**Small six-axis robot arm, 5 kg payload**

**Who and why**
- Workshops that load machines, move parts and do light assembly in small guarded cells. They need a floor-standing arm that picks on one side and sets down on the other.

**Performance**
- Payload 5 kg; 150 N at the tool flange in an emergency stop
- Reach at least 950 mm from the base axis to the wrist centre
- At least 100°/s on the first three axes, 250°/s on the wrist
- Base turn and wrist roll at least 280° each; wrist bend at least 100° each way
- Repeatability ±0.1 mm

**Size and mass**
- Hoisted into cells through a gap 320 mm wide; at most 55 kg
- Hand and forearm reach 300 mm through a machine opening 220 mm wide

**Must fit**
- Grippers: ISO 9409-1-31.5-4-M5
- Steel pedestal: four M10 threads on a 210 mm square, two 8 mm dowels 160 mm apart, 111 mm ahead of the base axis
- Our cabinet: 200 V servo amplifiers for 1,450 W of rated motor power in all; one size 16B power plug, one size 28 circular signal plug

**Use**
- Indoors, 5 to 40 °C, dust but no coolant splash
- Two shifts a day; no cable change within five years
- No cables along the outside of the arm
- ISO 10218-1: every axis holds with power off, and the first three end mechanically

**Volume and money**
- 100 arms a year
- Works cost €9,000 without cabinet; tooling at most €40,000

**Maker**
- A machine builder with machining, sheet-metal, welding, painting and assembly shops. Regular suppliers cover castings, forgings, extrusions, mouldings, printed parts, gears, grinding, heat treatment and electronics.

## Design

**Reach without long arms**

I put the shoulder 215 mm ahead of the base axis and 372 mm above the foot's underside. The lower arm is 385 mm long. The forearm is 460 mm, set 80 mm above the elbow pin. With the elbow opened to 150°, the wrist lies 385 + 460 cos 30° + 80 sin 30° = 823 mm along the lower arm and 161 mm beside it, so 839 mm from the shoulder. The total reach is 1,054 mm. With the shoulder straight over the base axis, the same arms would stop at 839 mm and miss the 950.

**Where the elbow's motor goes**

The usual place is the elbow itself. A motor and reducer for this duty weigh about 4.5 kg, and motor 2 would then carry every moment out to the payload. Even with arms cut back to the 950 mm limit, I estimate 125 N m at standstill.

Instead I leave that motor in the turret. A 130 mm crank on the shoulder line and a link parallel to the lower arm drive the elbow housing. Motor 2 then carries the outer weights as if they hung at the elbow pin. I estimate 10.5 kg of arm beyond it: 15.5 × 9.81 × 0.385 = 59 N m, plus 9 for the lower arm. Motor 3 takes the moment about the elbow: 5 × 9.81 × 0.58 = 28 N m of payload and about 30 of arm. The two shares are nearly equal, so one drive suits both.

The price is geometry. The elbow works from 30° to 150°, and the controller must also limit the crank, which turns by the sum of axes 2 and 3.

At both ends of that range the link works at a poor angle. The peak torque gives 320 / (0.13 × sin 30°) = 4.9 kN. The link's combined needle and ball bearings hold 13.6 kN static, and each of the two elbow bearings 6.8 kN. The link is milled from 6061 bar, and its eyes carry about 22 MPa on 223 mm².

**One drive, three times**

A 400 W motor at 3,000 rpm gives 1.27 N m. A 54:18 belt and a 47:1 cycloidal unit make 141:1, so 180 N m before losses. I rate the axis at 130 N m and 320 peak; the reducer is good for 160 and 400. The speed is 3,000 × 6 / 141 = 128°/s, rated at 125.

The 150 N load asks 150 × 1.174 = 176 N m of axis 1. Axis 2 needs 58 N m plus 49 for the arm's own weight, and the elbow 88 plus 30. All stay under 320. In a stop the arm's own inertia comes on top; the amplifiers cap the torque, so that lengthens the stop. The stop button cuts them off; then the spring brakes decide, whose torque is still to be specified.

A planetary gearbox with 3 arcmin of play would let the flange move 1 mm at full reach. The cycloidal unit's 1 arcmin is 0.34 mm. Its parts need grinding to a few microns, so I buy it sealed and preloaded. Buying three alike also serves the cost aim. The belt sets the motor beside the axis, which leaves the reducer's bore free for cables.

The two shoulder reducers sit in cheeks screwed to the turret, and their motors lie across the turret between them. That keeps the shoulder to 284 mm over the cover screws.

**A wrist for a 220 mm opening**

The forearm is a fork. Motor 5, 100 W, lies across it behind the wrist and drives the bend axis by a 1:1 belt and an 80:1 strain wave set. Motor 6, 50 W, sits in the wrist itself, its rear reaching into the fork's slot, and drives the flange through the same gear set. Motor 4, 100 W, lies beside the roll axis and works through a belt and a hollow strain wave unit, 90:1 in all. Over its covers the forearm is 194 mm wide.

The payload asks 5 × 9.81 × 0.12 = 6 N m of axes 4 and 5, which are rated at 12. The emergency load asks 18 against a peak of 34. At 300°/s, 12 N m is 63 W. Axis 6 delivers 6 N m at 360°/s, which is 38 W. The wrist's motors then turn at 4,000 to 4,800 rpm, above their rated 3,000 but under their top speed of 6,000.

Each wrist gear set shares its case with a crossed roller bearing. The bend axis has a ball bearing opposite, on a hollow journal that lets motor 6's leads in.

**Housings at a hundred a year**

€40,000 over four years is €100 an arm. Dies for eight different housings don't fit into that; wooden patterns and core boxes should. So base, turret, cheeks, lower arm, elbow housing, forearm and wrist are sand cast in A356, with walls of about 5 mm and 1° of draft, and machined where something seats or passes. In iron, every 10 kg of these castings would weigh 27, which the 55 kg limit rules out.

Flat covers are cut by laser from 2 mm sheet, the one that carries the sockets from 4 mm. The domed ones are printed in PA12, since a mould would eat the same budget. Pins, hubs and gear cases are turned. The nose and tool flange are stainless, because they stay bare in the open.

**Leads through turning joints**

All leads run inside. At axis 1 the bundle lies in a flat coil of one and a half turns under the base's deck and winds up as the turret turns. About 0.97 m lies free up to the turret's clamp. Even if the whole turn went into twist, that would be 160 / 0.97 = 165° a metre, and the cable is made for 360. A bundle clamped at the tube's foot, 42 mm up, would have only 140 mm to the turret's clamp at 182, over 1,100° a metre.

At axis 2 a free loop bends in a tray over the belt. Axes 4 and 5 have slack coils between clamps. Acetal tubes keep the leads off the spinning bores of the main reducers.

**Where motion ends**

Polyurethane buffers stop axes 2 and 3 and the crank. An overrun of axis 1 brings an estimated 40 J. A sleeve takes the first of it, then a soft steel pin with a 16 mm neck bends and spares the castings. It is pulled out by its thread and replaced.

**Assembly and service**

The base gets its reducer, then the turret. The far cheek hangs loosely on two bolts while the lower arm slides on with the crank in its slot. The near cheek follows, located by dowels. The arm's bearing has then centred the far cheek, which is tightened. Elbow housing, link, roll unit, forearm and wrist come next, then harness and covers. Large pulleys slide into slack belts, so no belt is forced over a flange. Notches, pin holes and a nick zero the six axes.

**Against the brief**

- Payload and 150 N: met in torque for the load itself, with its centre up to 80 mm ahead of the flange; axes 4 and 5 then need 150 × 0.2 = 30 N m of their 34, and the hand's own weight has yet to be added. How soon the loaded arm stops is to be tested. Strength and the tilting load on the reducers' bearings are to be tested. The casting to watch is the elbow housing, with an estimated 114 MPa at the root of the link's lug under peak torque with the elbow folded. At rated torque that is 114 × 130 / 320 = 46 MPa. Sand-cast A356-T6 endures about 60, so the lug's fatigue must be worked out before release.
- Reach: met, 1,054 mm.
- Speeds: met, 125°/s and at least 300°/s, each axis moving alone. Motor 3 must also follow axis 2: for 100°/s on both in the same sense it would need 200, not 125. Whether the buyer needs that is still to be asked; if so, motor 3 must run at 200 × 141 / 6 = 4,700 rpm, under its top speed of 6,000, and its torque there and the reducer must be checked for it.
- Ranges: met, 320° for base and roll, 120° each way for bend.
- Repeatability: to be tested; the 0.34 mm of lost motion shows when the load reverses. A point approached from both sides would scatter by ±0.17 mm and miss the ±0.1, so a program must always come to it from the same side. Unless the buyer agrees to that, the main reducers must lose under 0.2 / 1,174 rad = 0.6 arcmin.
- Hoisting gap: met, 284 of 320 mm. Machine opening: met, 194 of 220 mm, and hand and forearm are 120 + 244 = 364 mm long for the 300.
- Mass: to be tested. I specify 46 kg, which is what the groups add up to. That is under 55; the first arm will be weighed.
- Flange, pedestal and plugs: met, with a 31.5 mm circle, a 210 mm square, dowels 160 apart and 111 ahead, and sizes 16B and 28. Supply: met, 200 V and 3 × 400 + 2 × 100 + 50 = 1,450 W.
- No outside cables: met for the robot's own; at the elbow the bundle crosses inside the open fork. A gripper's lead or hose has no way inside yet and must be given one. Five-year cable life: to be tested. For two shifts a day, the lives of belts, bearings and reducers have to be calculated.
- Dust and temperature: to be tested. Gears and pivots are sealed, but the covers have no gaskets, and need them if dust gets in.
- ISO 10218-1: every motor has a spring brake and axes 1 to 3 have stops; conformity is to be tested. To hold, brake 2 needs 68 / 141 = 0.48 N m. Axes 4 to 6 have only the controller's limits. The brakes of axes 1 to 5 act through belts, so a broken belt frees its axis. Before release the belts' strength must be checked against the peak torques and an interval set for renewing them; the arm must be propped before anyone works under it or takes a belt off.
- Works cost and tooling: not costed; quotes must be gathered and summed first. Equal main drives, sand castings, laser-cut and printed covers serve them.

I accept some awkward service. Belt 1 is reached only from below, with the robot lifted, and like belt 4 it comes off only when the leads through it are uncoupled. Nobody may reach under a hanging robot, so a safe way to belt 1, and to the stop pin, is still missed: before release the robot needs a stand to which its foot is bolted first, open in the middle and also behind the foot, where motor 1's screws are; how wide the stand must be against tipping has to be worked out. The model doesn't have this stand yet. Belt 2 needs two cable ties cut. The wrist's clamp plates are ground, and the elbow's shims picked, to suit each arm.

design.py (build123d, millimetres) builds the pieces and their assembly, and ends with product, the parts list, where each made piece names the folder of its shop programs. Its other words: bodies: what moves as one, the first standing still; joins: how the copies of a body hold; joints: a tree, each at 0 in the pose drawn; loops: pins that close a linkage; couples: gears, screws, belts and cables; cables: drawn only; order: each copy with the way it comes from, and how far; show: about six seconds of the product at work; stands: false if it is held, hung or bolted down; mounted: what a wall, door or bench holds; part_of: the larger machine; yearly: how many are made in a year; spec: the ratings, loads, sizes and flows of such a product; drives: what moves each axis; tools: tool points with their payload; tolerances: datums, sizes and fits that matter, by piece. Part 1 of 5:

FILE: design.py
"""Six-axis industrial arm for 5 kg, with a parallelogram linkage to the forearm.

The arm faces -y. "Near" is the +x side, "far" the -x side.
"""

import functools
import math

from build123d import *


SHOULDER_Y, SHOULDER_Z = -215, 372
ARM_L, CRANK_L, FOREARM_L, ELBOW_OFFSET, HAND_L = 385, 130, 460, 80, 120
LEAN, PITCH, BEND = 57, 3.5, 6  # lower arm back from upright, forearm above level, hand down
ARM_ANGLE = 90 - LEAN + PITCH

# Shop sizes
WALL, DRAFT = 5, 1  # cast walls and their draft
FIT, SLIP, HUB_PLAY = 0.04, 0.02, 0.1  # play of a pilot, of a close fit and of a long hub's dowelled end, all off the shaft
HARD_PRESS, LINER_PRESS, PIN_PRESS, TIGHT = 0.08, 0.1, 0.03, 0.02  # interference of a cap, of a liner, of a pin, and of a bearing or dowel
NIP, NIP_BAND, SQUEEZE = 0.01, 0.005, 0.4  # what a clamped ring stands proud of its seat, and its plus or minus; interference of the wrist's boot and of the stop sleeve
DOWEL_POSITION, DOWEL_SLOT = 0.02, (9, 11)  # the zone of the near cheek's dowel holes; length and depth of the slot for a reducer's dowel
HUB_PILOT, SMALL_PILOT = 4, 2  # depth of the pilots of the main axes and of the wrist
LEAD_IN, CENTRE_HOLE = 0.5, 2
SHEET, SHELL = 2, 2.5  # flat covers, printed covers
THREAD_PITCH = {3: 0.5, 4: 0.7, 5: 0.8, 6: 1, 8: 1.25, 10: 1.5, 12: 1.75}
CLEAR = {3: 3.4, 4: 4.5, 5: 5.5, 6: 6.6, 10: 11}
CAP_HEAD = {3: (5.5, 2.5), 4: (7, 3), 5: (8.5, 4), 6: (10, 5), 10: (16, 8)}  # ISO 4762: head, key
BUTTON_HEAD = {3: (5.7, 1.65, 2), 4: (7.6, 2.2, 2.5), 6: (10.5, 3.3, 4)}  # ISO 7380: head, height, key
SUNK_HEAD = {6: (13.4, 4)}  # ISO 10642: head, key
SET_SCREWS = {14: (4, 5, 0), 8: (3, 4, 0.5)}  # ISO 4026, by the shaft that they hold: thread, length, depth of the shaft's flat
WASHERS = {4: (4.3, 9, 0.8), 5: (5.3, 10, 1), 10: (10.5, 20, 2)}  # ISO 7089: bore, outside, thickness
END_WASHER, DOWEL, MAIN_DOWEL = (6.4, 18, 1.6), (5, 20), (8, 20)  # ISO 7093 M6; ISO 2338; ISO 8734

# Bearings and seals: bore, outside, width
WRIST_BEARING = (30, 55, 10)  # crossed rollers
HUB_BEARING, SUPPORT_BEARING = (80, 100, 10), (40, 52, 7)  # C3: the outer ring is pressed, the inner one is a slip fit
ELBOW_BEARING, LINK_BEARING = (15, 35, 15.9), (15, 28, 18)  # two rows of balls; needles with a row of balls
SHAFT_BEARING, TIP_BEARING = (8, 16, 5), (5, 11, 5)
TIP_SHIM, END_PLAY = (8, 10.8, 1), 0.05  # behind the tip bearing: bore, outside, thickness as sold; the play that it is peeled to leave
ELBOW_SHIM = (15, 21, 0.2)  # DIN 988, beside each elbow bearing: bore, outside, nominal thickness
NOSE_SEAL, SHAFT_SEAL = (40, 58, 7), (8, 12, 3)
O_RING, O_RECESS = (60, 1), (62.6, 0.8)  # bore and cord; its recess, which squeezes it by a fifth

# Servo motors: square face, pilot, bolt circle, screw, shaft, shaft length, flange, brake length, encoder length
FRAME_60, FRAME_40 = (60, 50, 70, 5, 14, 30, 6, 30, 24), (40, 30, 46, 4, 8, 25, 5, 28, 22)
MOTOR_400, MOTOR_100, MOTOR_50 = 126, 105, 97  # body lengths
MOTOR_PILOT_H, MOTOR_PLUG, MOTOR_PLUG_GAP, FLAT_Z, FLAT_L, AIR_GAP = 2.5, (8, 8, 12), 9, 9, 5, 0.4
MOTOR_KEY, KEY_Z, KEYWAY = (5, 20), 17, (3, 2.3)  # DIN 6885 A on the large motors: side and length, its middle, depth in shaft and hub
LARGE_PLATE, SMALL_PLATE = (62, 92, 6, 5), (42, 74, 5, 4)  # along the belt, across it, thickness, screw
LARGE_PLATE_SCREWS, SMALL_PLATE_SCREWS = (38, 77), (20, 60)
BELT_TRAVEL, MOTOR_WINDOW = 4, 66

# Toothed belts: pitch, width, pitch line to land, back, tooth radius, tooth depth
BELT_5M, BELT_3M, WIDE_3M = (5, 15, 0.57, 1, 1.5, 2), (3, 6, 0.38, 0.8, 0.9, 1.15), (3, 9, 0.38, 0.8, 0.9, 1.15)
GROOVE_PLAY = 0.15
MAIN_TEETH, ROLL_TEETH, BEND_TEETH = (54, 18), (36, 20), (30, 30)  # at the reducer, at the motor
BASE_BELT, SHOULDER_BELT, CRANK_BELT, ROLL_BELT, BEND_BELT = 126, 124, 94, 56, 140  # teeth in the loop
SHOULDER_BELT_SLOPE, CRANK_BELT_SLOPE = 23, 36
PULLEY_FLANGE, MAIN_PULLEY_HUB, ROLL_PULLEY_HUB = 1, (24, 8), (15, 6)
MAIN_BELT_Z, SMALL_BELT_Z = 21, 20  # the belt's middle from the motor's face

# Hollow cycloidal reducer of axes 1 to 3, a ground and sealed unit; z runs toward the output from its seat
CYCLOID_RATIO = 47
REDUCER_D, REDUCER_FLANGE, REDUCER_PCD, REDUCER_SCREWS = 122, 20, 114, 12
REDUCER_NECK, REDUCER_PILOT, CARRIER = (106, 41), (100, -12), (84, 34)  # diameter, and the z at which it ends
OUTPUT_D, OUTPUT_Z, OUTPUT_PCD, DOWEL_PCD, BOLT_SEAT_Z, OUTPUT_THREAD = 80, 46, 68, 60, -3, 10
INPUT_SHAFT, INPUT_Z, INPUT_PCD, INPUT_THREAD, ECCENTRICS = (32, 52), (-17, 30), 42, 8, (56, 2, 18)
LEDGE_D, LEDGE = 134, 11
LONG_HUB_Z, LONG_HUB_STEP_Z, HUB_COLLAR, HUB_END_D, HUB_BORE, HUB_GRIP = 104, 64, (86, 51.5), 79, 44, 8
PULLEY_Z, MAIN_PULLEY_RIM, PULLEY_RECESS_D, PULLEY_WEB = (-29, -14), (90, 1), 70, 6
MAIN_TUBE, MAIN_TUBE_COLLAR, TUBE_COLLAR_W, TUBE_Z = (25, 29), 48, 2, -32
TUBE_SEAT_Z = OUTPUT_Z - TUBE_COLLAR_W - 0.1
TUBE_GROOVE, TUBE_NOTCH = (27.2, 5, 3), (12, 5, 4)  # for the trumpet's barbs: diameter, distance from the end, width; for its key: length, width, depth
TUBE_ANGLES = (270, 30)  # on the outputs of axes 1 and 2: the way in which the harness leaves the tube, opposite the notch

# Strain wave cup set 17 of axes 5 and 6; z runs toward the output
CUP_RATIO = 80
SPLINE_D, SPLINE_W, SPLINE_PCD, SPLINE_SCREWS, SPLINE_Z = 60, 6.5, 54, 12, -45
CUP_D, CUP_WALL, CUP_Z, CUP_BOSS, CUP_BORE, CUP_PCD, CUP_THREAD = 43, 0.5, -23.6, (27.2, 3.6), 11, 19, 7.6
WAVE_D, WAVE_HUB = 41, (18.8, 4.6)
WRIST_BEARING_Z, WRIST_LIP_D, JOURNAL_Z = -11, 49, -18
BEARING_NUT, NUT_PITCH, NUT_HOLES = (47, 56, 4), 0.75, (51, 2.5)  # bore, thread, length; circle and size of the holes for a pin spanner
THREAD_RELIEF, CASE_ROOM, CASE_ROOM_Z, CASE_FLANGE_BORE = (56.5, 1.5), 58, (-39, -24), 48  # the room lies between the spline's flange and the bearing's shoulder
NOSE_D, NOSE_Z, COLLAR_D, COLLAR_PCD, COLLAR_Z = 64, 0, 80, 72, (-47.5, -41)
NOSE_PLATE_Z, MOTOR_6_Z, NOSE_PILOT_D = -57, -60, 62
FLANGE_D, FLANGE_Z, FLANGE_PCD, FLANGE_RECESS, FLANGE_DOWEL = 40, 6, 31.5, (20, 4), 5  # ISO 9409-1-31.5-4-M5, with 6 of pilot
BEND_X, BEND_FLANGE_D, BEND_FLANGE_Z, BEND_FLANGE_PCD, PILOT_RIM_D = 23, 42, -6, 35, 46
BEND_RIM_Z, BEND_PLATE_Z, BEND_BOSS_D, SEAL_BOSS, BEND_BELT_X = -53.5, -58.5, 63, (22, -61), 88.5
CUP_WASHER = (9, 29, 2.5)
CLAMP_PLATE, PLATE_FLOOR_Z, HEAD_POCKET, SHAFT_COLLAR_5, BEND_SHAFT_END = (36, 9, 3), -52.5, (5.8, 2.3), 10, -69
TIP_BEARING_Z = -17.7  # it stands 0.3 clear of the clamp plate

# Hollow strain wave unit 17 of axis 4
ROLL_FLANGE, ROLL_PCD, ROLL_SCREWS, ROLL_BODY = (84, 7), 74, 12, (64, 28.5)
ROLL_OUT, ROLL_OUT_PCD, ROLL_IN, ROLL_IN_PCD, ROLL_SHAFT = (54, 20), 40, (32, -35.5), 25.5, (19, 24)
ROLL_RATIO, ROLL_THREAD = 50, 5.5
ROLL_TUBE, ROLL_TUBE_L, ROLL_TUBE_COLLAR, ROLL_TUBE_BARB, SHAFT_RELIEF = (14, 16), 80, 21, (0.3, 3), 2
ROLL_PULLEY_W, BELT_SLIDE = 10, 13  # the motor slides forward so far to put its belt on
BRACKET_W, BRACKET_EAR_X, BRACKET_SCREW_Z, SHIM = 10, (37, 43), 27, (10, 7, 1)

# Base
BASE_D, BASE_H, FOOT, FOOT_H, FOOT_R, FOOT_BLEND, FOOT_BOLTS = 240, 175, 246, 22, 28, 5, 210
PEDESTAL_Z = 12  # the foot bolts reach so far into the pedestal
BOX_W, BOX_Y, TOWER_Y, TOWER_H, BOX_FRAME = 144, 276, 180, 208, 10
DECK_Z, DECK, RIB, SEAT_H = 74, 7, (6, 40), 13
FOOT_DOWEL, DECK_HOLE, DECK_END = (8, 80, 111), (0, 160, 22), 28  # the deck ends so far behind motor 1's axis
TRAY_RECESS, TRAY_Z, TRAY_T, TRAY_D, TRAY_PLAY, TRAY_SCREWS = (224, 204, 36), 7, 1, 228, 1, (192, 160)  # the tray of the harness's coil is let into the foot from below
BOX_WINDOW, PLUG_PLATE, PLUG_PLATE_Z = (112, 24, 201), (134, 196, 4), 106
PLUG_PLATE_SCREWS = [(x, z) for x in (-62, 62) for z in (16, 138, 196)]
POWER_PLUG_AT, SIGNAL_PLUG_AT = (34, 78), (30, 172)
POWER_SOCKET, POWER_HOOD, POWER_HOLES, POWER_CUTOUT = (43, 113, 29), (43, 93, 63), (32, 103), (35, 82)  # size 16B
SIGNAL_FLANGE, SIGNAL_HOLES, SIGNAL_SHELL, SIGNAL_SOCKET_L, SIGNAL_PLUG_L = 51, 39.7, 42, 18, 80  # MIL-C-5015 size 28
PLUG_FLANGE, PLUG_INSERT, SIGNAL_HOLE = 4, 8, 3.7
GLAND, GLAND_THREAD, GLAND_FLUTES, MAIN_CABLE = (42, 30), (32, 10), 12, 21
POWER_DROP_Y, SIGNAL_DROP_Y, SIGNAL_SLANT = 510, 535, 45  # where the cables go down to the cabinet
TIE, TIE_HEAD, TIE_Z = (4.8, 1.3), (7, 6, 5), 50  # width and thickness; one sits on the signal cable's slant, one below it

# Turret and cheeks
SKIRT_Z, SKIRT_R, DECKLINE_Z, TURRET_TOP, TURRET_X = 177, 2, 214.5, 360, 82
BOW_Y, BOW_R, BOW_TOP, BOW_BLEND = -77, 88, 272, 50
TURRET_FRONT, TURRET_REAR, TURRET_SLOPE, OVERHANG_Z = -145, 150, ((-143, 341), (-108, 360)), 192
FLOOR, FLOOR_BOSS, FLOOR_HOLE, FLOOR_NECK = 6, (92, 138), 36, (46, 196)  # boss and neck: diameter, and the z at which it ends
FLOOR_CONE, CONE_BLEND = ((46, 122), (106, SKIRT_Z)), 10  # radius and z: the floor runs down as a cone to the output of axis 1
FLOOR_RIBS, FLOOR_RIB_Z, RIB_BLEND = (36, 144, 216, 324), 191, 3  # they stand between the screws of axis 1
HATCH, HATCH_Z, HATCH_COVER, HATCH_SCREWS = (128, 110), 293, (164, 126), (155, 106)
CHEEK_X, HUB_R, REDUCER_X = 138, 65, 95
CHEEK_CORNERS = [(SHOULDER_Y, SHOULDER_Z, HUB_R), (-113, 229, 14), (28, 229, 14), (28, 347, 14)]
CHEEK_COVER_INSET, CHEEK_BOSS_D = 3.5, 16
CHEEK_COVER_SCREWS = [(-259, 407), (-125, 400), (25, 335), (25, 232), (-105, 229), (-188, 292)]
CHEEK_BOLTS, CHEEK_DOWELS = [(-82, 231), (-57, 286), (-57, 343), (-90, 345), (27, 258), (27, 306)], [(-57, 231), (-32, 345)]
HARNESS_WINDOW = (-82, 315, 32)  # within the loop of belt 2, which lifts off over the harness
GUARD_X, GUARD_FOOT_X, GUARD_WALL = (126.2, 127.4, 137.5), (120, 123), 1.2  # over the belt of axis 2: underside, floor and rail; its screws' seats
GUARD_PLAN = [(-250, 328, 6), (-200, 304, 40), (-165, 300, 60), (-100, 321, 30), (-72, 321, 4), (-72, 300, 0), (-94, 300, 0), (-94, 224, 48), (33, 224, 54),
              (33, 310, 40), (0, 347, 60), (-131, 388, 12), (-148, 410, 20), (-200, 427, 30), (-216, 427, 6)]  # y, z and radius of its corners
GUARD_POSTS, GUARD_POST_D, GUARD_LEG_D, GUARD_PLAY, GUARD_TIE_Z = (80, 17), 12, 8, 1, 295  # the posts are measured from the shoulder's axis
TRUMPET_HUB, TRUMPET_DISC, TRUMPET_TIP, TRUMPET_TIE_R = (32, 119.5), 54, (41, 20, 2), 18.5  # hub: diameter, and the x at which it starts
TRUMPET_THROAT, TRUMPET_FLARE_R, TRUMPET_GAP, TRUMPET_PLAY = (21, 18), 30, 0.5, 0.3  # length and width; the gap under its walls; the play of its bore, key and barbs
TRUMPET_FINGER, TRUMPET_BARB, TRUMPET_SLIT = (6, 1.2, 134), 0.5, 1  # width, thickness, and the x of its root
EYE_X, EYE_Y, EYE_Z, EYE_PAD, EYE_SEAT, EYE_THREAD = 108, 16, 372, 28, 2.5, 19.5
FRONT_EYE, FRONT_EYE_PAD = (96, -142, 412), (30, 28)  # thread for a transport eye ahead of the centre of mass; its pad
EYE = (45, 25, 25, 17)  # DIN 580 M10: ring, its bore, collar, thread length
BOARD_PLUGS, BOARD_PLUG_H = [(19 * k, 20) for k in range(-2, 3)] + [(0, 4)], 7  # axes 3, 2, 6, 5, 4 and the trunk
BOARD, BOARD_R, BOARD_HOLES, BOARD_HOLE, BOARD_T, STANDOFF = (110, 64), 3, (100, 54), 3.2, 1.6, 10
HOLDER_Y, HOLDER_PEGS, HOLDER_PEG = -18, (46.5, 12), 2.64  # holder for an AA cell

# Lower arm: z runs along it, y to its back
BEAM_ROOT, BEAM_TIP, BEAM_R = (56, 52), (41, 25), 8  # half width and half depth
SLOT_X, SLOT_END, FORK_DEPTH = 29, 152, 40
HUB_X, HUB_SKIRT_X, HUB_RECESS_D, HUB_BEARING_X = 70, 80, 110, 33
HUB_WELL_D, HUB_CHANNEL, BULKHEAD = 36, (34, 46, 22), (7, -5)  # way of the harness; the bulkhead under the fork and the y of its bush
ELBOW_R, ELBOW_X, ELBOW_CAP_T, ELBOW_CAP_SEAT, ELBOW_CAP_PCD = 27, 45, 6, 2.5, 43

# Crank and link
CRANK_X, CRANK_HUB_R, CRANK_BELLY, CRANK_WAIST, EYE_R = (5, 27), 44, (-22, -14, 36), (-90, 114, -100), 18.5
LINK_X, LINK_LIP, LINK_DEPTH, LINK_EDGE_R, LINK_BLEND_R = (-22, 2.5), 1.5, 26, 3, 30
PIN_HEAD, PIN_SEAT_X, ELBOW_PIN_HEAD, PIN_THREAD = (30, 3), 25, (20, 3), 16  # the sunk heads pass through the lower arm's slot
END_PLATE, END_SPIGOT, PIN_SHORT = (20, 4.5), 1.5, 2  # a pin stops so far short of its stack's end
PIN_SPACER, LINK_LIP_D, LINK_CAP_X, CAP_FLOOR = 20, 21, -24, 1.5
LINK_SEAL, LINK_SPOT_FACE = (20, 3), 28  # an O-ring on the spacer, squeezed in the gap beside the link

# Elbow housing: the origin is on the elbow axis
HOUSING_R, HOUSING_Y, HOUSING_SIDE, HOUSING_FRONT_WALL, HOUSING_END_R = 45, (-216, 84), (46, 34), 13, 12
SIDE_WINDOW = (-186, 56, 23)
ELBOW_LUG, LINK_LUG, LUG_ROOT_Z = (25, -66, 30, 27), (20, -194, -106, 12), 52  # radius, root from and to, half width
LUG_BLEND, LUG_PAD, LUG_PAD_TILT = 8, (-142, -40, 34), 12  # a pad in the tube ties the lugs' roots: from, to, its face below the axis; its tilt toward the link's lug
LUG_SEAT_X, LUG_SLOT, LUG_SLOT_R, LUG_GAP_Z = 26, (15, -34, 15), 9, 10  # the harness's slot: half width, from and to; below that z the lug is two ears
SADDLE_R, LINER_TOP, LINER_LIP_R, LINER_PLAY = 15, 44, 6, 0.15
ELBOW_COVER_Y, ELBOW_COVER_H, ELBOW_COVER_SCREWS = (-198, 62), 29, [(y, z) for y in (-190, -68, 50) for z in (-28.5, 28.5)]
ELBOW_COVER_SEAT, ELBOW_COVER_END_R = 13, 6
TOP_PAD, TOP_PAD_Y, TOP_PAD_Z, TOP_HOLE, TOP_SCREWS = (34, 48), -52, 130, 18, 34

# Forearm and wrist: the origin is the wrist centre
FOREARM_X, FORK_X, FORK_END, FORK_R = 73, 42.5, 117, 16
FOREARM_REAR = FOREARM_L + HOUSING_Y[0] - ROLL_OUT[1]
FOREARM_CORNERS = [(0, 0, 46), (184, -42, 14), (FOREARM_REAR - 14, -30, 14), (FOREARM_REAR - 14, 30, 14), (184, 42, 14)]
NECK_D, NECK_BORE, NECK_L, REAR_WALL, ACCESS_D = 92, 86, 19, 10, 48
MOTOR_PAD = (34, 24, 10)
FOREARM_COVER_SCREWS = [(y, side * z) for y, z in ((48, 41), (137, 45)) for side in (-1, 1)]
COVER_STEP_X, COVER_TOP_X, COVER_SEAT, COVER_INSET, COVER_SCALLOP = 84.5, 97, 8, 1.5, (9, 3)
COVER_DOME = [(2, 0, 30), (194, -16, 18), (194, 16, 18)]
WRIST_R, WRIST_X, WRIST_TAIL, WRIST_BORE = 42, 41, (68, 72), 58
WRIST_WEB_X, SUPPORT_BORE, SUPPORT_SEAT_X, COIL_ROOM, COIL_FLOOR_X = 23.5, 32, 69.5, 58, 46.5

# End stops, each a few degrees past the range; all buffers are of polyurethane
BUFFER, HORN_BUFFER, CRANK_BUFFER, BUFFER_BOSS = (20, 10, 10), (25, 20, 10), (25, 25, 10), (18, 19)  # diameter, height, stud length
FOLD_BUFFER, HEEL_BUFFER, STUD = (20, 30, 10), (30, 15, 10), {20: 6, 25: 6, 30: 8}  # on the lower arm's front and back; the stud's thread by the diameter
FOLD_WELL, HEEL_WELL, ARM_BOSS = 24, 32, 10  # each stands in a well with room to bulge, a full wall and a floor this thick
BUFFER_X, BUFFER_S, BUFFER_SEAT = 10, 270, 11  # the elbow housing's front lug meets it at 28 degrees
BACK_BUFFER_S, BACK_BUFFER_SEAT, OPEN_STOP, HEEL = 330, 27, 151.5, (30, 20, 77)  # the heel under the housing's tail: width, from and to
HEEL_WEB_Z = 22  # a web ties the heel to the elbow's lug
WALL_BUFFERS, WALL_SEAT_Y, WALL_PAD = ((-43, 316), (16, 314)), -142, (11, 304)  # for the far hub's horn and for the crank; the pad behind them
FORWARD_STOP, HORN = 82, (69, 10, 15)  # its tip below the axis, the tip's length, and where its back meets the hub
STOP_PEG_R, STOP_PEG_Z, STOP_SLEEVE = 90, 176, (13.5, 32, 25)  # under the turret; the sleeve is an ISO 10069 spring
PEG_SHANK, PEG_NECK, PEG_TAPER, PEG_THREAD = (20, 44), (16, 37), 5, 12  # diameter and length
PEG_BOSS, PEG_WELL_D, PEG_VENT, SERVICE_HOLE = (40, 48), 30, 6, 40  # the well leaves the pin room to bend
STOP_LUG, STOP_LUG_Z, STOP_RIB, STOP_BLEND = ((11, 76), (15, 116)), (116, 138), (110, 137), 16  # in the base: half widths along y; its rib from and to

# Zero marks: a key in two notches zeroes axes 1, 2 and 4, a pin in two holes axes 3 and 5, a nick by the flange's dowel hole axis 6
ZERO_NOTCH, ZERO_NICK, ZERO_PIN = (16, 6, 4), (8, 2.5, 1), (4, 8)  # length, width, depth; diameter, depth
ELBOW_ZERO_R, BEND_ZERO_ANGLE = 22, 60

# Harness
POWER_LEAD, WRIST_LEAD, ENCODER_LEAD, TRUNK_LEAD, EARTH_LEAD = 7, 5.5, 3.5, 6.5, 3
BEND_RADII = 3.05  # in diameters
BUNDLE_D, WRIST_BUNDLE_D, BUNDLE_SLOT, BUSH_FLANGE = 21.5, 11.2, (20, 10), (6, 2)
CLIP_AT, CLIP_POST = (40, 170), (45, 6, 10)  # post: length, stud, thread
CLIP, SMALL_CLIP = (25, 12, 2.8, 19), (14, 10, 2.4, 13)  # outside, width, tab, reach
LOOP_Y, LOOP_Z, LOOP_CLIP_Y, CLIP_BOSS_D = 54, (50, 84), 5, 12  # a loop in the elbow housing's tail gives the 42 mm that the elbow's range takes
WRIST_BUSH_X, BOOT_D, BOOT_TIE, BOOT_TIE_HEAD = (29.5, 33.5, 42), 18, (2.5, 1), (4.5, 3.5, 4)  # the bush's disc from and to, and the end of its boot
TIED_BUNDLE, TIE_PLAY = (17.4, 8.8), 0.3  # width and height to which a tie draws the flat bundle; the play of its slots
WRIST_CLIP_AT, WRIST_CLIP, WRIST_PAIR_D = (62, 5), (12, 10, 2.4, 12), 9.2  # in the far prong: y and z of its screw
EARTH_AT, ARM_EARTH_AT, EARTH_HOLE = (56, 200), (23.5, 14), (-9, 10)  # x and y of the screws; y and size of the hole in the bulkhead
EARTH_LUG = (8, 0.8, 4.4, 16)  # ring, its thickness, barrel, length


# ---------------------------------------------------------------- places

LOW, HIGH = (Align.CENTER, Align.CENTER, Align.MIN), (Align.CENTER, Align.CENTER, Align.MAX)
UP, DOWN = Location(), Location(Plane((0, 0, 0), (-1, 0, 0), (0, 0, -1)))
NEAR, FAR = Location(Plane.YZ), Location(Plane((0, 0, 0), (0, 1, 0), (-1, 0, 0)))
FRONT, REAR = Location(Plane.XZ), Location(Plane((0, 0, 0), (1, 0, 0), (0, 1, 0)))
FLIP = Rot(180, 0, 0)
TAPER = math.tan(math.radians(DRAFT))


def at(way, x=0, y=0, z=0):
    """A place whose z axis points that way."""
    return Pos(x, y, z) * way


def up(z, turn=0):
    return Pos(0, 0, z) * Rot(0, 0, turn)


def polar(radius, angle):
    return radius * math.cos(math.radians(angle)), radius * math.sin(math.radians(angle))


def circle_of(place, diameter, count, start=0):
    return [place * Pos(*polar(diameter / 2, start + 360 * k / count)) for k in range(count)]


def corners_of(place, length, width):
    return [place * Pos(x * length / 2, y * width / 2) for x in (-1, 1) for y in (-1, 1)]


def lifted(places, z):
    return [place * up(z) for place in places]


def on(frame, places):
    return [frame * place for place in places]


def pitch_radius(belt, teeth):
    return teeth * belt[0] / (2 * math.pi)


def centres(belt, teeth, loop):
    """The distance at which a belt of so many teeth is taut."""
    r1, r2 = (pitch_radius(belt, n) for n in teeth)
    distance = loop * belt[0] / 2
    for _ in range(20):
        a = math.asin((r1 - r2) / distance)
        distance = (loop * belt[0] - r1 * (math.pi + 2 * a) - r2 * (math.pi - 2 * a)) / (2 * math.cos(a))
    return distance


ARM_AT = Pos(0, SHOULDER_Y, SHOULDER_Z) * Rot(-LEAN, 0, 0)
CRANK_AT = Pos(0, SHOULDER_Y, SHOULDER_Z) * Rot(-PITCH, 0, 0)
LINK_AT = CRANK_AT * Pos(0, -CRANK_L, 0) * Rot(PITCH - LEAN, 0, 0)
ELBOW_AT = ARM_AT * Pos(0, 0, ARM_L) * Rot(LEAN - PITCH, 0, 0)
FOREARM_AT = ELBOW_AT * Pos(0, -FOREARM_L, ELBOW_OFFSET)
WRIST_AT = FOREARM_AT * Rot(BEND, 0, 0)

# The three main drives: the reducer's place, its output's angle, the way to the motor, the belt, and the way the motor's plugs face
REDUCERS = [at(UP, z=DECK_Z), at(FAR, REDUCER_X, SHOULDER_Y, SHOULDER_Z), at(NEAR, -REDUCER_X, SHOULDER_Y, SHOULDER_Z)]
OUTPUT_ANGLES = [0, LEAN, -PITCH]
BELT_ANGLES = [90, SHOULDER_BELT_SLOPE, -CRANK_BELT_SLOPE]
MAIN_BELTS = [BASE_BELT, SHOULDER_BELT, CRANK_BELT]
PLATE_ANGLES, PLUG_ANGLES = [90, 0, 0], [-90, 180, 0]
OUTPUTS = [place * up(0, angle) for place, angle in zip(REDUCERS, OUTPUT_ANGLES)]
INPUTS = [place * up(0, -CYCLOID_RATIO * angle) for place, angle in zip(REDUCERS, OUTPUT_ANGLES)]
MOTOR_SEATS = [place * Pos(*polar(centres(BELT_5M, MAIN_TEETH, loop), angle)) * FLIP for place, loop, angle in zip(REDUCERS, MAIN_BELTS, BELT_ANGLES)]
MOTOR_PLATES = [seat * up(0, angle) for seat, angle in zip(MOTOR_SEATS, PLATE_ANGLES)]
MAIN_MOTORS = [seat * up(0, angle) for seat, angle in zip(MOTOR_SEATS, PLUG_ANGLES)]

# The wrist drives, each in the frame of the link that carries it
ROLL_UNIT = at(FRONT, 0, HOUSING_Y[0], ELBOW_OFFSET)
ROLL_MOTOR_Y = HOUSING_Y[0] - ROLL_IN[1] + ROLL_PULLEY_W / 2 + SMALL_BELT_Z
ROLL_MOTOR = at(FRONT, centres(WIDE_3M, ROLL_TEETH, ROLL_BELT), ROLL_MOTOR_Y, ELBOW_OFFSET)
BEND_UNIT = at(FAR, BEND_X)
BEND_MOTOR_X = BEND_BELT_X - SMALL_BELT_Z
BEND_MOTOR = at(NEAR, BEND_MOTOR_X, centres(BELT_3M, BEND_TEETH, BEND_BELT))
NOSE_UNIT = at(FRONT, 0, FLANGE_Z - HAND_L)
SPLINE_BACK_Z, WAVE_SCREW_Z = SPLINE_Z - SPLINE_W, SPLINE_Z + WAVE_HUB[1] / 2
NUT_Z, TIP_END_Z = WRIST_BEARING_Z + BEARING_NUT[2], TIP_BEARING_Z + TIP_BEARING[2]
BEND_SHAFT_FLATS = (WAVE_SCREW_Z, BEND_X - BEND_BELT_X)
COLLAR_SEAT_X, RIM_X = BEND_X - COLLAR_Z[1], BEND_X - BEND_RIM_Z
WRIST_FRONT = HAND_L - FLANGE_Z + NOSE_PLATE_Z


# ---------------------------------------------------------------- sketches and features


def outline(circles, inset=0):
    """The convex outline round circles (x, y, radius), taken anticlockwise."""
    circles = [(Vector(x, y), r - inset) for x, y, r in circles]
    normals = []
    for (a, ra), (b, rb) in zip(circles, circles[1:] + circles[:1]):
        normals.append((b - a).normalized().rotate(Axis.Z, -math.degrees(math.acos((ra - rb) / (b - a).length))))
    with BuildSketch() as sketch:
        with BuildLine():
            for k, (centre, r) in enumerate(circles):
                following, r_following = circles[(k + 1) % len(circles)]
                TangentArc(centre + normals[k - 1] * r, centre + normals[k] * r, tangent=normals[k - 1].rotate(Axis.Z, 90))
                Line(centre + normals[k] * r, following + normals[k] * r_following)
        make_face()
    return sketch.sketch


def half_section(*corners, lead_in=LEAD_IN):
    """A turned section through corners (diameter, z), with a lead-in on each outside corner that has room for one."""
    points = [Vector(d / 2, z) for d, z in corners]
    sense = sum(a.cross(b).Z for a, b in zip(points, points[1:] + points[:1]))
    broken = []
    for before, point, after in zip(points[-1:] + points[:-1], points, points[1:] + points[:1]):
        a, b = before - point, after - point
        size = min(lead_in, 0.3 * a.length, 0.3 * b.length)
        if point.X > 0 and size >= 0.2 and b.cross(a).Z * sense > 0 and abs(a.dot(b)) < 1e-6:
            broken += [point + a.normalized() * size, point + b.normalized() * size]
        else:
            broken.append(point)
    with BuildSketch(Plane.XZ) as sketch:
        with BuildLine():
            Polyline(*broken, close=True)
        make_face()
    return sketch.sketch


def rounded(length, width, radius):
    with BuildSketch() as sketch:
        RectangleRounded(length, width, radius)
    return sketch.sketch


def boss(places, diameter, height, mode=Mode.ADD):
    with Locations(*places):
        Cylinder(diameter / 2, height, align=LOW, mode=mode)


def hole(places, diameter, depth):
    with Locations(*places):
        Cylinder(diameter / 2, depth, align=HIGH, mode=Mode.SUBTRACT)


def tapped(places, thread, depth):
    """A blind thread, drilled three pitches deeper."""
    hole(places, thread, depth)
    hole(places, thread - THREAD_PITCH[thread], depth + 3 * THREAD_PITCH[thread])


def seat(place, diameter, depth):
    """A bore with a lead-in."""
    hole([place], diameter, depth)
    with Locations(place):
        Cone(diameter / 2, diameter / 2 + LEAD_IN, LEAD_IN, align=HIGH, mode=Mode.SUBTRACT)


def notch(place, size=ZERO_NOTCH):
    """Its outline, from the place along x and out through the rim."""
    return place * Pos(size[0] / 2, 0) * rounded(*size[:2], 0.42 * size[1])


def zero_notch(place, size=ZERO_NOTCH):
    extrude(notch(place, size), -size[2], mode=Mode.SUBTRACT)


def block(x, y, z, mode=Mode.ADD):
    """A box between two values on each axis."""
    with Locations((sum(x) / 2, sum(y) / 2, sum(z) / 2)):
        Box(abs(x[1] - x[0]), abs(y[1] - y[0]), abs(z[1] - z[0]), mode=mode)


def both(value):
    return -value, value


# ---------------------------------------------------------------- screw patterns: each place is the mouth of a thread


def reducer_threads(reducer):
    return circle_of(reducer, REDUCER_PCD, REDUCER_SCREWS, 180 / REDUCER_SCREWS)


def input_threads(place):
    return circle_of(place, INPUT_PCD, 6)


def output_threads(place):
    """Eight of ten stations; the dowel stands in one gap, and the harness passes through the other."""
    return [station for k, station in enumerate(circle_of(place, OUTPUT_PCD, 10, 90)) if k % 5]


def output_dowel(place):
    return [place * Pos(0, DOWEL_PCD / 2)]


def hub_threads(place):
    """For the two screws that hold a long hub until its link is on."""
    return circle_of(place, DOWEL_PCD, 2)


def collar_threads(place):
    return circle_of(place, COLLAR_PCD, 6, 30)


def spline_threads(place):
    return circle_of(place, SPLINE_PCD, SPLINE_SCREWS)


def cup_threads(place):
    return circle_of(place, CUP_PCD, 6)


def motor_threads(place, frame):
    return circle_of(place, frame[2], 4 if frame is FRAME_60 else 2, 45)


def side_points(side, x, points, z=0):
    """Places (y, z) on the face at side * x, looking out of it."""
    return [at(NEAR if side > 0 else FAR, side * x, y, z + height) for y, height in points]


FOOT_HOLES = corners_of(up(FOOT_H - 1), FOOT_BOLTS, FOOT_BOLTS)
TRAY_AT = at(DOWN, z=TRAY_Z)
TRAY_THREADS = corners_of(TRAY_AT, *TRAY_SCREWS)
CLIP_THREAD, EARTH_THREAD = (at(DOWN, x, y, DECK_Z) for x, y in (CLIP_AT, EARTH_AT))
PLUG_PLATE_THREADS = [at(REAR, x, BOX_Y, z) for x, z in PLUG_PLATE_SCREWS]
PLUG_PLATE_AT = at(REAR, 0, BOX_Y, PLUG_PLATE_Z)
POWER_AT, SIGNAL_AT = (Pos(x, PLUG_PLATE_Z - z, PLUG_PLATE[2]) for x, z in (POWER_PLUG_AT, SIGNAL_PLUG_AT))
PLUG_THREADS = {4: corners_of(POWER_AT, *POWER_HOLES), 3: corners_of(SIGNAL_AT, SIGNAL_HOLES, SIGNAL_HOLES)}
SOCKET_Y = BOX_Y + PLUG_PLATE[2] - PLUG_INSERT
HATCH_AT = at(REAR, 0, TURRET_REAR, HATCH_Z)
BOARD_AT = HATCH_AT * up(-STANDOFF) * FLIP
HARNESS_AT = at(NEAR, 0, *HARNESS_WINDOW[:2])
GUARD_SLOPE = math.degrees(math.atan2(HARNESS_WINDOW[1] - SHOULDER_Z, HARNESS_WINDOW[0] - SHOULDER_Y))
GUARD_THREADS = [at(NEAR, GUARD_FOOT_X[0], SHOULDER_Y, SHOULDER_Z) * up(0, GUARD_SLOPE) * Pos(GUARD_POSTS[0], y) for y in both(GUARD_POSTS[1])]
TRUMPET_AT = OUTPUTS[1] * up(REDUCER_X, TUBE_ANGLES[1]) * FLIP
GUARD_TIE, TRUMPET_TIE = at(NEAR, GUARD_X[0], HARNESS_WINDOW[0], GUARD_TIE_Z) * up(0, -90), Pos(TRUMPET_TIE_R, 0, GUARD_X[0])
STOP_PEG, TURRET_SEAT = at(DOWN, 0, -STOP_PEG_R, STOP_PEG_Z), up(DECK_Z + OUTPUT_Z)
SLOPE_MIDDLE = (Vector(0, *TURRET_SLOPE[0]) + Vector(0, *TURRET_SLOPE[1])) / 2
SLOPE_ANGLE = math.degrees(math.atan2(TURRET_SLOPE[1][1] - TURRET_SLOPE[0][1], TURRET_SLOPE[1][0] - TURRET_SLOPE[0][0]))
TURRET_BUFFERS = [Pos(SLOPE_MIDDLE) * Rot(SLOPE_ANGLE, 0, 0) * Pos(x, 0, -1) for x in both((SLOT_X + BEAM_ROOT[0]) / 2)]
FRONT_BUFFERS = [at(FRONT, x, WALL_SEAT_Y, z) for x, z in WALL_BUFFERS]
ARM_BUFFERS = [at(FRONT, BUFFER_X, -BUFFER_SEAT, BUFFER_S), at(REAR, 0, BACK_BUFFER_SEAT, BACK_BUFFER_S)]
ARM_STOPS = list(zip(ARM_BUFFERS, (FOLD_BUFFER, HEEL_BUFFER), (FOLD_WELL, HEEL_WELL)))
HEEL_FACE = Rot(OPEN_STOP - 90, 0, 0) * up(-ARM_L) * ARM_BUFFERS[1] * up(HEEL_BUFFER[1])
ARM_BUSH, ARM_EARTH = at(UP, 0, BULKHEAD[1], ARM_L - FORK_DEPTH), at(UP, *ARM_EARTH_AT, ARM_L - FORK_DEPTH) * up(0, 180)
ARM_EARTH_HOLE = at(UP, ARM_EARTH_AT[0], EARTH_HOLE[0], ARM_L - FORK_DEPTH)
ELBOW_FACES = side_points(1, ELBOW_X, [(0, ARM_L)]) + side_points(-1, ELBOW_X, [(0, ARM_L)])
ELBOW_CAP_THREADS = [place for face in ELBOW_FACES for place in circle_of(face, ELBOW_CAP_PCD, 4, 45)]
ELBOW_COVER_THREADS = side_points(1, HOUSING_SIDE[0], ELBOW_COVER_SCREWS, ELBOW_OFFSET)
BRACKET_THREADS = side_points(1, BRACKET_EAR_X[0] - SHIM[2], [(ROLL_MOTOR_Y - BRACKET_W / 2, z) for z in both(BRACKET_SCREW_Z)], ELBOW_OFFSET)
LOOP_CLIP = at(NEAR, -SMALL_CLIP[0] / 2, LOOP_CLIP_Y, LOOP_Z[1] + SMALL_CLIP[3]) * up(0, -90)
TOP_CAP_AT = at(UP, 0, TOP_PAD_Y, TOP_PAD_Z)
TOP_THREADS = circle_of(TOP_CAP_AT, TOP_SCREWS, 2, 90)
FOREARM_FACE = at(REAR, 0, FOREARM_REAR)
WRIST_CLIP_THREAD = at(FAR, -FOREARM_X, *WRIST_CLIP_AT) * up(0, -90)
WRIST_FACE = NOSE_UNIT * up(NOSE_PLATE_Z)
LINK_PIVOTS = [LINK_AT * at(NEAR, z=z) for z in (0, ARM_L)]
ELBOW_PIVOT = ELBOW_AT * NEAR
LINK_BEARING_X = LINK_X[1] - LINK_LIP - LINK_BEARING[2]
ELBOW_BEARING_X = ELBOW_X - 1
ELBOW_SHIM_X = ELBOW_BEARING_X - ELBOW_BEARING[2] - ELBOW_SHIM[2]

# Each pair of zero marks lines up with the turret straight ahead, the lower arm upright, the forearm level and the wrist straight
BASE_ZERO, TURRET_ZERO = up(BASE_H, 180) * Pos(BASE_D / 2 - 10, 0), at(DOWN, z=SKIRT_Z) * Pos(BASE_D / 2 - 10, 0)
CHEEK_ZERO = at(NEAR, -TURRET_X, SHOULDER_Y, SHOULDER_Z) * up(0, 90) * Pos(HUB_R - 8, 0)
ARM_ZERO = at(FAR, -HUB_SKIRT_X) * up(0, -90) * Pos(HUB_R - 8, 0)
EAR_ZERO, LUG_ZERO = at(FAR, -ELBOW_X, 0, ARM_L + ELBOW_ZERO_R), at(FAR, -SLOT_X, 0, ELBOW_ZERO_R)
HOUSING_ZERO, NECK_ZERO = (face * up(z, 180) * Pos(ROLL_FLANGE[0] / 2 - 2, 0) for face, z in ((ROLL_UNIT, 0), (FOREARM_FACE, NECK_L)))
BEND_ZERO, NOSE_ZERO = Pos(*polar(COLLAR_PCD / 2, BEND_ZERO_ANGLE)), up(NOSE_Z, 90) * Pos(NOSE_D / 2 - 6, 0)


# ---------------------------------------------------------------- castings: each is a skin less a room, then machined
# The foundry delivers them heat treated to T6, a step that their processes leave out


def blend(builder, radius, where, room=False):
    """Fillets the casting's inside corners whose middle lies there; on a room they are the outside ones."""
    solid, sides = builder.part, {}
    for face in solid.faces():
        for edge in face.edges():
            if where(edge @ 0.5):
                sides.setdefault(edge, []).append(face.normal_at(edge @ 0.5))
    corners = {edge: normals[0] - normals[-1] for edge, normals in sides.items()}
    fillet([edge for edge, across in corners.items() if across.length > 0.14 and solid.solid().is_inside(edge @ 0.5 + across.normalized() * 0.3) != room], radius)


def base_body(inset):
    """Drum, box and motor tower; the box runs past its machined rear face."""
    with BuildPart() as body:
        radius = BASE_D / 2 + TAPER * BASE_H / 2 - inset
        Cone(radius, radius - TAPER * BASE_H, BASE_H, align=LOW)
        for front, height in ((0, BASE_H), (TOWER_Y, TOWER_H)):
            length = BOX_Y + 20 - front
            extrude(Pos(0, front + length / 2) * rounded(BOX_W - 2 * inset, length - 2 * inset, 10 - inset), height - inset, taper=DRAFT)
        fillet(body.faces().sort_by(Axis.Z)[-1].edges(), max(6 - inset, 2))
        split(bisect_by=Plane(at(FRONT, 0, BOX_Y - (BOX_FRAME if inset else 0))))
    return body.part


def base_foot():
    """The drum flows into it, and its rounded rim rides up over that blend."""
    radius = BASE_D / 2 + TAPER * BASE_H / 2
    with BuildPart() as foot:
        Cylinder(FOOT, FOOT_H, align=LOW)
        Cone(radius, radius - TAPER * 2 * FOOT_H, 2 * FOOT_H, align=LOW)
        blend(foot, FOOT_BLEND, lambda p: abs(p.Z - FOOT_H) < 1)
        extrude(rounded(FOOT, FOOT, FOOT_R), 2 * FOOT_H, taper=DRAFT, mode=Mode.INTERSECT)
        sides = [face for face in foot.faces() if face.bounding_box().min.Z < 1]
        fillet([edge for face in sides for edge in face.edges() if edge.bounding_box().min.Z > 1], 3)
    return foot.part


@functools.cache
def base_skin():
    with BuildPart() as skin:
        add(base_body(0))
        blend(skin, 8, lambda p: 2 * FOOT_H < p.Z < BASE_H - 5)
        blend(skin, 5, lambda p: p.Z > BASE_H - 1 and p.Y > TOWER_Y)
        add(base_foot())
    return skin.part


def stop_lug():
    """The lug of axis 1 flows into a crescent rib that carries the drum's wall across the mouth of the box."""
    (front, back), tip = STOP_RIB, STOP_LUG[0][1]
    with BuildSketch() as plan:
        Circle(back)
        with Locations((0, front - BASE_D / 2)):
            Circle(BASE_D / 2, mode=Mode.SUBTRACT)
        Rectangle(BASE_D, back, align=(Align.CENTER, Align.MIN), mode=Mode.INTERSECT)
        Polygon(*STOP_LUG, *[(-x, y) for x, y in STOP_LUG[::-1]], align=None)
        fillet([v for v in plan.vertices() if abs(v.X) < BOX_W / 4 and tip + 1 < v.Y < front], STOP_BLEND)
        fillet([v for v in plan.vertices() if abs(v.Y - tip) < 1], 4)
    return plan.sketch

@functools.cache
def base_room():
    with BuildPart() as room:
        add(base_body(WALL))
        block(both(FOOT), both(2 * FOOT), (DECK_Z, DECK_Z + DECK), Mode.SUBTRACT)  # deck
        boss([REDUCERS[0] * up(-LEDGE)], LEDGE_D, SEAT_H + LEDGE, Mode.SUBTRACT)
        extrude(MOTOR_PLATES[0] * up(-SEAT_H) * rounded(LARGE_PLATE[0] + 12, LARGE_PLATE[1] + 4, 6), SEAT_H - 1, mode=Mode.SUBTRACT)
        for angle in range(45, 360, 90):  # ribs
            with BuildSketch(Plane(up(DECK_Z + 1, angle) * FRONT)):
                Polygon((LEDGE_D / 2 - 3, 0), (BASE_D / 2, 0), (BASE_D / 2, RIB[1]), (LEDGE_D / 2 - 3, SEAT_H - 2), align=None)
            extrude(amount=RIB[0] / 2, both=True, mode=Mode.SUBTRACT)
        extrude(up(STOP_LUG_Z[0]) * stop_lug(), STOP_LUG_Z[1] - STOP_LUG_Z[0], mode=Mode.SUBTRACT)
        extrude(at(FRONT, 0, BOX_Y, sum(BOX_WINDOW[1:]) / 2) * rounded(BOX_WINDOW[0], BOX_WINDOW[2] - BOX_WINDOW[1], 5), BOX_FRAME + 1)
        extrude(MOTOR_PLATES[0] * up(-SEAT_H) * rounded(MOTOR_WINDOW, MOTOR_WINDOW, 5), SEAT_H)
        block(both(BOX_WINDOW[0] / 2), (MOTOR_PLATES[0].position.Y + DECK_END, BOX_Y - BOX_FRAME), (DECK_Z, DECK_Z + SEAT_H))  # room for the sockets' wires
        boss([at(UP, *DECK_HOLE[:2], DECK_Z)], DECK_HOLE[2], DECK)
        boss([at(UP, 0, -STOP_PEG_R, DECK_Z)], SERVICE_HOLE, DECK)  # a bent stop pin is pulled through it
    return room.part


def reducer_seat(reducer):
    """Room for the flange, the pilot bore and the threads in the ledge."""
    hole([reducer * up(SEAT_H)], REDUCER_D + 1, SEAT_H)
    seat(reducer, REDUCER_PILOT[0], LEDGE)
    hole(reducer_threads(reducer), 4, LEDGE)


def dowel_slot(place):
    """It points at the pilot, so the pilot alone centres the link and the dowel only takes torque."""
    with BuildSketch() as slot:
        SlotOverall(DOWEL_SLOT[0], MAIN_DOWEL[0] + SLIP, rotation=90)
    return output_dowel(place)[0] * slot.sketch


def output_seat(place, diameter, thickness):
    """Pilot and threads of a link on a main axis; place lies on the driving face and looks into the link."""
    seat(place * up(-HUB_PILOT) * FLIP, diameter, HUB_PILOT)
    boss(output_threads(place), 6, thickness, Mode.SUBTRACT)


def tray_outline(inset=0):
    length, width, corner = TRAY_RECESS
    return rounded(length - 2 * inset, width - 2 * inset, corner - inset)


def make_base():
    with BuildPart() as base:
        add(base_skin())
        add(base_room(), mode=Mode.SUBTRACT)
        reducer_seat(REDUCERS[0])
        hole(corners_of(MOTOR_PLATES[0], *LARGE_PLATE_SCREWS), 5, SEAT_H)
        hole(FOOT_HOLES, CLEAR[10], FOOT_H)
        boss(FOOT_HOLES, 21, 1, Mode.SUBTRACT)
        hole([at(DOWN, side * FOOT_DOWEL[1], -FOOT_DOWEL[2]) for side in both(1)], FOOT_DOWEL[0], 12)
        tapped(PLUG_PLATE_THREADS, 4, 7.5)
        hole([CLIP_THREAD], 5, DECK)
        hole([EARTH_THREAD], 4, DECK)
        extrude(TRAY_AT * tray_outline(), TRAY_Z, mode=Mode.SUBTRACT)
        tapped(TRAY_THREADS, 4, 8)
        zero_notch(BASE_ZERO)
    return base.part


def cheek_dowels(side):
    """The far cheek has none: it finds its place on the lower arm's bearing before its bolts are tightened."""
    return CHEEK_DOWELS if side > 0 else []


def bow_plan(inset):
    """Outside, the bow flows into the front wall."""
    with BuildSketch() as plan:
        with Locations((0, BOW_Y)):
            Circle(BOW_R - inset)
            if not inset:
                RectangleRounded(BASE_D, 2 * (BOW_Y - TURRET_FRONT) - 0.6, 15)
        if not inset:
            fillet([v for v in plan.vertices() if abs(v.X) < TURRET_X], BOW_BLEND)
    return plan.sketch


def turret_body(inset):
    with BuildPart() as body:
        plan = outline([(0, 0, BASE_D / 2), (0, BOW_Y, BOW_R)], inset)
        floor, top = SKIRT_Z + (FLOOR if inset else 0), DECKLINE_Z - inset
        extrude(at(DOWN, z=top) * plan, top - floor, taper=DRAFT)
        if not inset:
            fillet(body.faces().sort_by(Axis.Z)[0].edges(), SKIRT_R)
        with BuildPart(mode=Mode.PRIVATE) as bow:
            extrude(up(top) * bow_plan(inset), BOW_TOP - DECKLINE_Z, taper=DRAFT)
            fillet(bow.faces().sort_by(Axis.Z)[-1].edges(), 10 - inset)
            block(both(TURRET_X - (12 if inset else 4)), (BOW_Y - BOW_R - 1, BOW_Y), (0, TURRET_TOP), Mode.INTERSECT)
        add(bow.part)
        rear = TURRET_REAR - (BOX_FRAME if inset else 0)
        (knee_y, knee_z), (crest_y, _) = TURRET_SLOPE
        with BuildSketch(Plane.YZ) as side:
            Polygon((TURRET_FRONT + inset, DECKLINE_Z + inset), (BOW_Y, DECKLINE_Z + inset), (BOW_Y, top), (rear, top), (rear, TURRET_TOP - inset),
                    (crest_y + inset / 4, TURRET_TOP - inset), (knee_y + inset, knee_z - inset * 0.6), align=None)
            fillet([v for v in side.vertices() if v.X < BOW_Y and v.Y > BOW_TOP], 10 - inset)
        extrude(amount=TURRET_X - inset, both=True)
        extrude(at(DOWN, 0, (rear + 10) / 2, top) * rounded(2 * (TURRET_X - inset), rear + 10, 2), DECKLINE_Z - OVERHANG_Z - 2 * inset, taper=DRAFT)
        split(bisect_by=Plane(at(FRONT, 0, rear)))
    return body.part


def cone_radius(z, inset=0):
    """Of the floor's cone, so far under its skin."""
    (r1, z1), (r2, z2) = FLOOR_CONE
    slope = math.atan2(z2 - z1, r2 - r1)
    return r1 + (z - z1) / math.tan(slope) - inset / math.sin(slope)


@functools.cache
def turret_skin():
    face = TURRET_SEAT.position.Z - HUB_PILOT
    with BuildPart() as skin:
        add(turret_body(0))
        revolve(half_section((0, face), (FLOOR_BOSS[0] - 1, face), *[(2 * r, z) for r, z in FLOOR_CONE], (0, SKIRT_Z), lead_in=0))
        blend(skin, 4, lambda p: abs(p.Z - OVERHANG_Z) < 1)
        blend(skin, CONE_BLEND, lambda p: face < p.Z < SKIRT_Z + 1)
    return skin.part


@functools.cache
def turret_room():
    low, high, top = FLOOR_BOSS[1], SKIRT_Z + FLOOR, STOP_PEG_Z + PEG_BOSS[1]
    with BuildPart() as room:
        add(turret_body(WALL))
        with Locations(up(low)):
            Cone(cone_radius(low, FLOOR), cone_radius(high, FLOOR), high - low, align=LOW)
        boss([up(low)], FLOOR_NECK[0], FLOOR_NECK[1] - low, Mode.SUBTRACT)
        boss([at(UP, 0, -STOP_PEG_R, low)], PEG_BOSS[0], top - low, Mode.SUBTRACT)
        with Locations(*[up(low, angle) for angle in FLOOR_RIBS]):
            Box(BASE_D, RIB[0], FLOOR_RIB_Z - low, align=(Align.MIN, Align.CENTER, Align.MIN), mode=Mode.SUBTRACT)
        with BuildSketch(Plane(at(FRONT, 0, -STOP_PEG_R))):  # the stop pin's rib
            half = [(BOW_R, low), (BOW_R, FLOOR_RIB_Z), (PEG_BOSS[0] / 4, top - RIB_BLEND - 1)]
            Polygon(*half, *[(-x, z) for x, z in half[::-1]], align=None)
        extrude(amount=RIB[0] / 2, both=True, mode=Mode.SUBTRACT)
        blend(room, RIB_BLEND, lambda p: p.Z < DECKLINE_Z - WALL - 1 and p.Y < BASE_D / 3, room=True)
        for side in both(1):
            hole(side_points(side, TURRET_X, CHEEK_BOLTS + cheek_dowels(side)), CHEEK_BOSS_D, 20)
        hole(TURRET_BUFFERS, *BUFFER_BOSS)
        block(both(TURRET_X), (TURRET_FRONT, WALL_SEAT_Y + WALL_PAD[0]), (WALL_PAD[1], TURRET_TOP), Mode.SUBTRACT)
        extrude(HATCH_AT * up(-BOX_FRAME - 1) * rounded(*HATCH, 8), BOX_FRAME + 1)
        boss([up(FLOOR_NECK[1]) * FLIP], FLOOR_HOLE, FLOOR_NECK[1] - DECK_Z - OUTPUT_Z + 10)
    return room.part


def motor_window(side):
    """Where the motor of that side passes through the cheek and the turret."""
    return MOTOR_PLATES[1 if side > 0 else 2]


def make_turret():
    with BuildPart() as turret:
        add(turret_skin())
        add(turret_room(), mode=Mode.SUBTRACT)
        output_seat(TURRET_SEAT, OUTPUT_D, FLOOR_BOSS[1] - TURRET_SEAT.position.Z)
        extrude(dowel_slot(TURRET_SEAT), DOWEL_SLOT[1], mode=Mode.SUBTRACT)
        for side in both(1):
            tapped(side_points(side, TURRET_X, CHEEK_BOLTS), 6, 14)
            extrude(motor_window(side) * up(-SEAT_H - WALL - 1) * rounded(MOTOR_WINDOW, MOTOR_WINDOW, 6), WALL + 1, mode=Mode.SUBTRACT)
        hole(side_points(1, TURRET_X, CHEEK_DOWELS), DOWEL[0], DOWEL[1] / 2)
        hole(side_points(1, TURRET_X, [HARNESS_WINDOW[:2]]), HARNESS_WINDOW[2], WALL + 1)
        tapped(corners_of(HATCH_AT, *HATCH_SCREWS), 4, 7.5)
        tapped(TURRET_BUFFERS, 6, 11.5)
        boss(TURRET_BUFFERS, BUFFER[0] + 2, 2, Mode.SUBTRACT)
        hole(FRONT_BUFFERS, 6, WALL_PAD[0])
        boss(FRONT_BUFFERS, HORN_BUFFER[0] + 2, 2, Mode.SUBTRACT)
        boss([STOP_PEG], PEG_WELL_D, PEG_NECK[1], Mode.SUBTRACT)
        seat(STOP_PEG, *PEG_SHANK)
        hole([STOP_PEG], PEG_VENT, PEG_BOSS[1])
        zero_notch(TURRET_ZERO)
    return turret.part


@functools.cache
def cheek_skin(side):
    with BuildPart() as skin:
        extrude(at(NEAR, TURRET_X) * outline(CHEEK_CORNERS), CHEEK_X - TURRET_X, taper=DRAFT)
        fillet(skin.faces().sort_by(Axis.X)[-1].edges(), 2)
        extrude(at(NEAR, TURRET_X, EYE_Y, EYE_Z - 12) * rounded(EYE_PAD + 6, 24, 4), EYE_X + EYE_PAD / 2 + 2 - TURRET_X, taper=DRAFT)
        if side < 0:
            mirror(about=Plane.YZ, mode=Mode.REPLACE)
    return skin.part


@functools.cache
def cheek_room(side):
    with BuildPart() as room:
        extrude(at(NEAR, TURRET_X + WALL) * outline(CHEEK_CORNERS, WALL + 0.5), CHEEK_X - TURRET_X - WALL)
        fillet(room.faces().sort_by(Axis.X)[0].edges(), 3)
        boss([at(NEAR, TURRET_X, SHOULDER_Y, SHOULDER_Z)], LEDGE_D, REDUCER_X + LEDGE - TURRET_X, Mode.SUBTRACT)
        boss(side_points(1, TURRET_X, CHEEK_COVER_SCREWS[:1]), CHEEK_BOSS_D - 5, CHEEK_X, Mode.SUBTRACT)
        boss(side_points(1, TURRET_X, CHEEK_COVER_SCREWS[1:]), CHEEK_BOSS_D, CHEEK_X, Mode.SUBTRACT)
        boss(side_points(1, TURRET_X, CHEEK_BOLTS + cheek_dowels(side)), CHEEK_BOSS_D - 2, SEAT_H, Mode.SUBTRACT)
        block((TURRET_X, EYE_X + 10), (EYE_Y - 10, EYE_Y + 22), (EYE_Z - EYE_THREAD - 12, EYE_Z), Mode.SUBTRACT)
        (x, y, z), (width, depth) = FRONT_EYE, FRONT_EYE_PAD
        for reach, under in ((REDUCER_X + LEDGE, depth), (x + width / 2 + 1, WALL)):  # round the thread, and under its seat
            block((TURRET_X, reach), (y - width / 2, y + width / 2), (z - under, z + HUB_R), Mode.SUBTRACT)
        if side < 0:
            mirror(about=Plane.YZ, mode=Mode.REPLACE)
        else:
            hole(GUARD_THREADS, GUARD_POST_D, GUARD_FOOT_X[0] - TURRET_X)
        extrude(motor_window(side) * up(-SEAT_H) * rounded(LARGE_PLATE[0] + 12, LARGE_PLATE[1], 6), SEAT_H, mode=Mode.SUBTRACT)
    return room.part


def eye_seats(side):
    """Hung from all four threads, the folded robot lands level on its foot."""
    return [at(UP, side * EYE_X, EYE_Y, EYE_Z - EYE_SEAT), at(UP, side * FRONT_EYE[0], *FRONT_EYE[1:])]


def cheek(side):
    with BuildPart() as part:
        add(cheek_skin(side))
        add(cheek_room(side), mode=Mode.SUBTRACT)
        reducer_seat(REDUCERS[1 if side > 0 else 2])
        extrude(motor_window(side) * up(-SEAT_H) * rounded(MOTOR_WINDOW, MOTOR_WINDOW, 6), SEAT_H, mode=Mode.SUBTRACT)
        hole(corners_of(motor_window(side), *LARGE_PLATE_SCREWS), 5, SEAT_H)
        hole(side_points(side, REDUCER_X, CHEEK_BOLTS), CLEAR[6], SEAT_H)
        tapped(side_points(side, CHEEK_X, CHEEK_COVER_SCREWS), 4, 9)
        if side > 0:
            hole(side_points(1, REDUCER_X, CHEEK_DOWELS), DOWEL[0], SEAT_H)
            hole(side_points(1, REDUCER_X, [HARNESS_WINDOW[:2]]), HARNESS_WINDOW[2], SEAT_H)
            tapped(GUARD_THREADS, 4, 11)
        else:
            zero_notch(CHEEK_ZERO)
        tapped(eye_seats(side), 10, EYE_THREAD)
        boss(eye_seats(side), EYE[2] + 1, 12, Mode.SUBTRACT)
    return part.part


def make_near_cheek():
    return cheek(1)


def make_far_cheek():
    return cheek(-1)


def beam_section(s, inset):
    """The lower arm's section, s from the shoulder; its front and back are drafted from the middle."""
    w, h = (root + (tip - root) * s / ARM_L - inset for root, tip in zip(BEAM_ROOT, BEAM_TIP))
    with BuildSketch(Plane.XY.offset(s)) as section:
        edge = h - TAPER * w
        Polygon((0, -h), (w, -edge), (w, edge), (0, h), (-w, edge), (-w, -edge), align=None)
        fillet([v for v in section.vertices() if abs(v.X) > 1], BEAM_R - inset)
    return section.sketch


def arm_slot(grown=0):
    """The gap for the crank between the two legs."""
    with BuildPart() as slot:
        extrude(at(FRONT, z=SLOT_END - ARM_L / 2) * rounded(2 * (SLOT_X + grown), ARM_L + 2 * grown, SLOT_X + grown - 2), HUB_R + 10, both=True)
    return slot.part
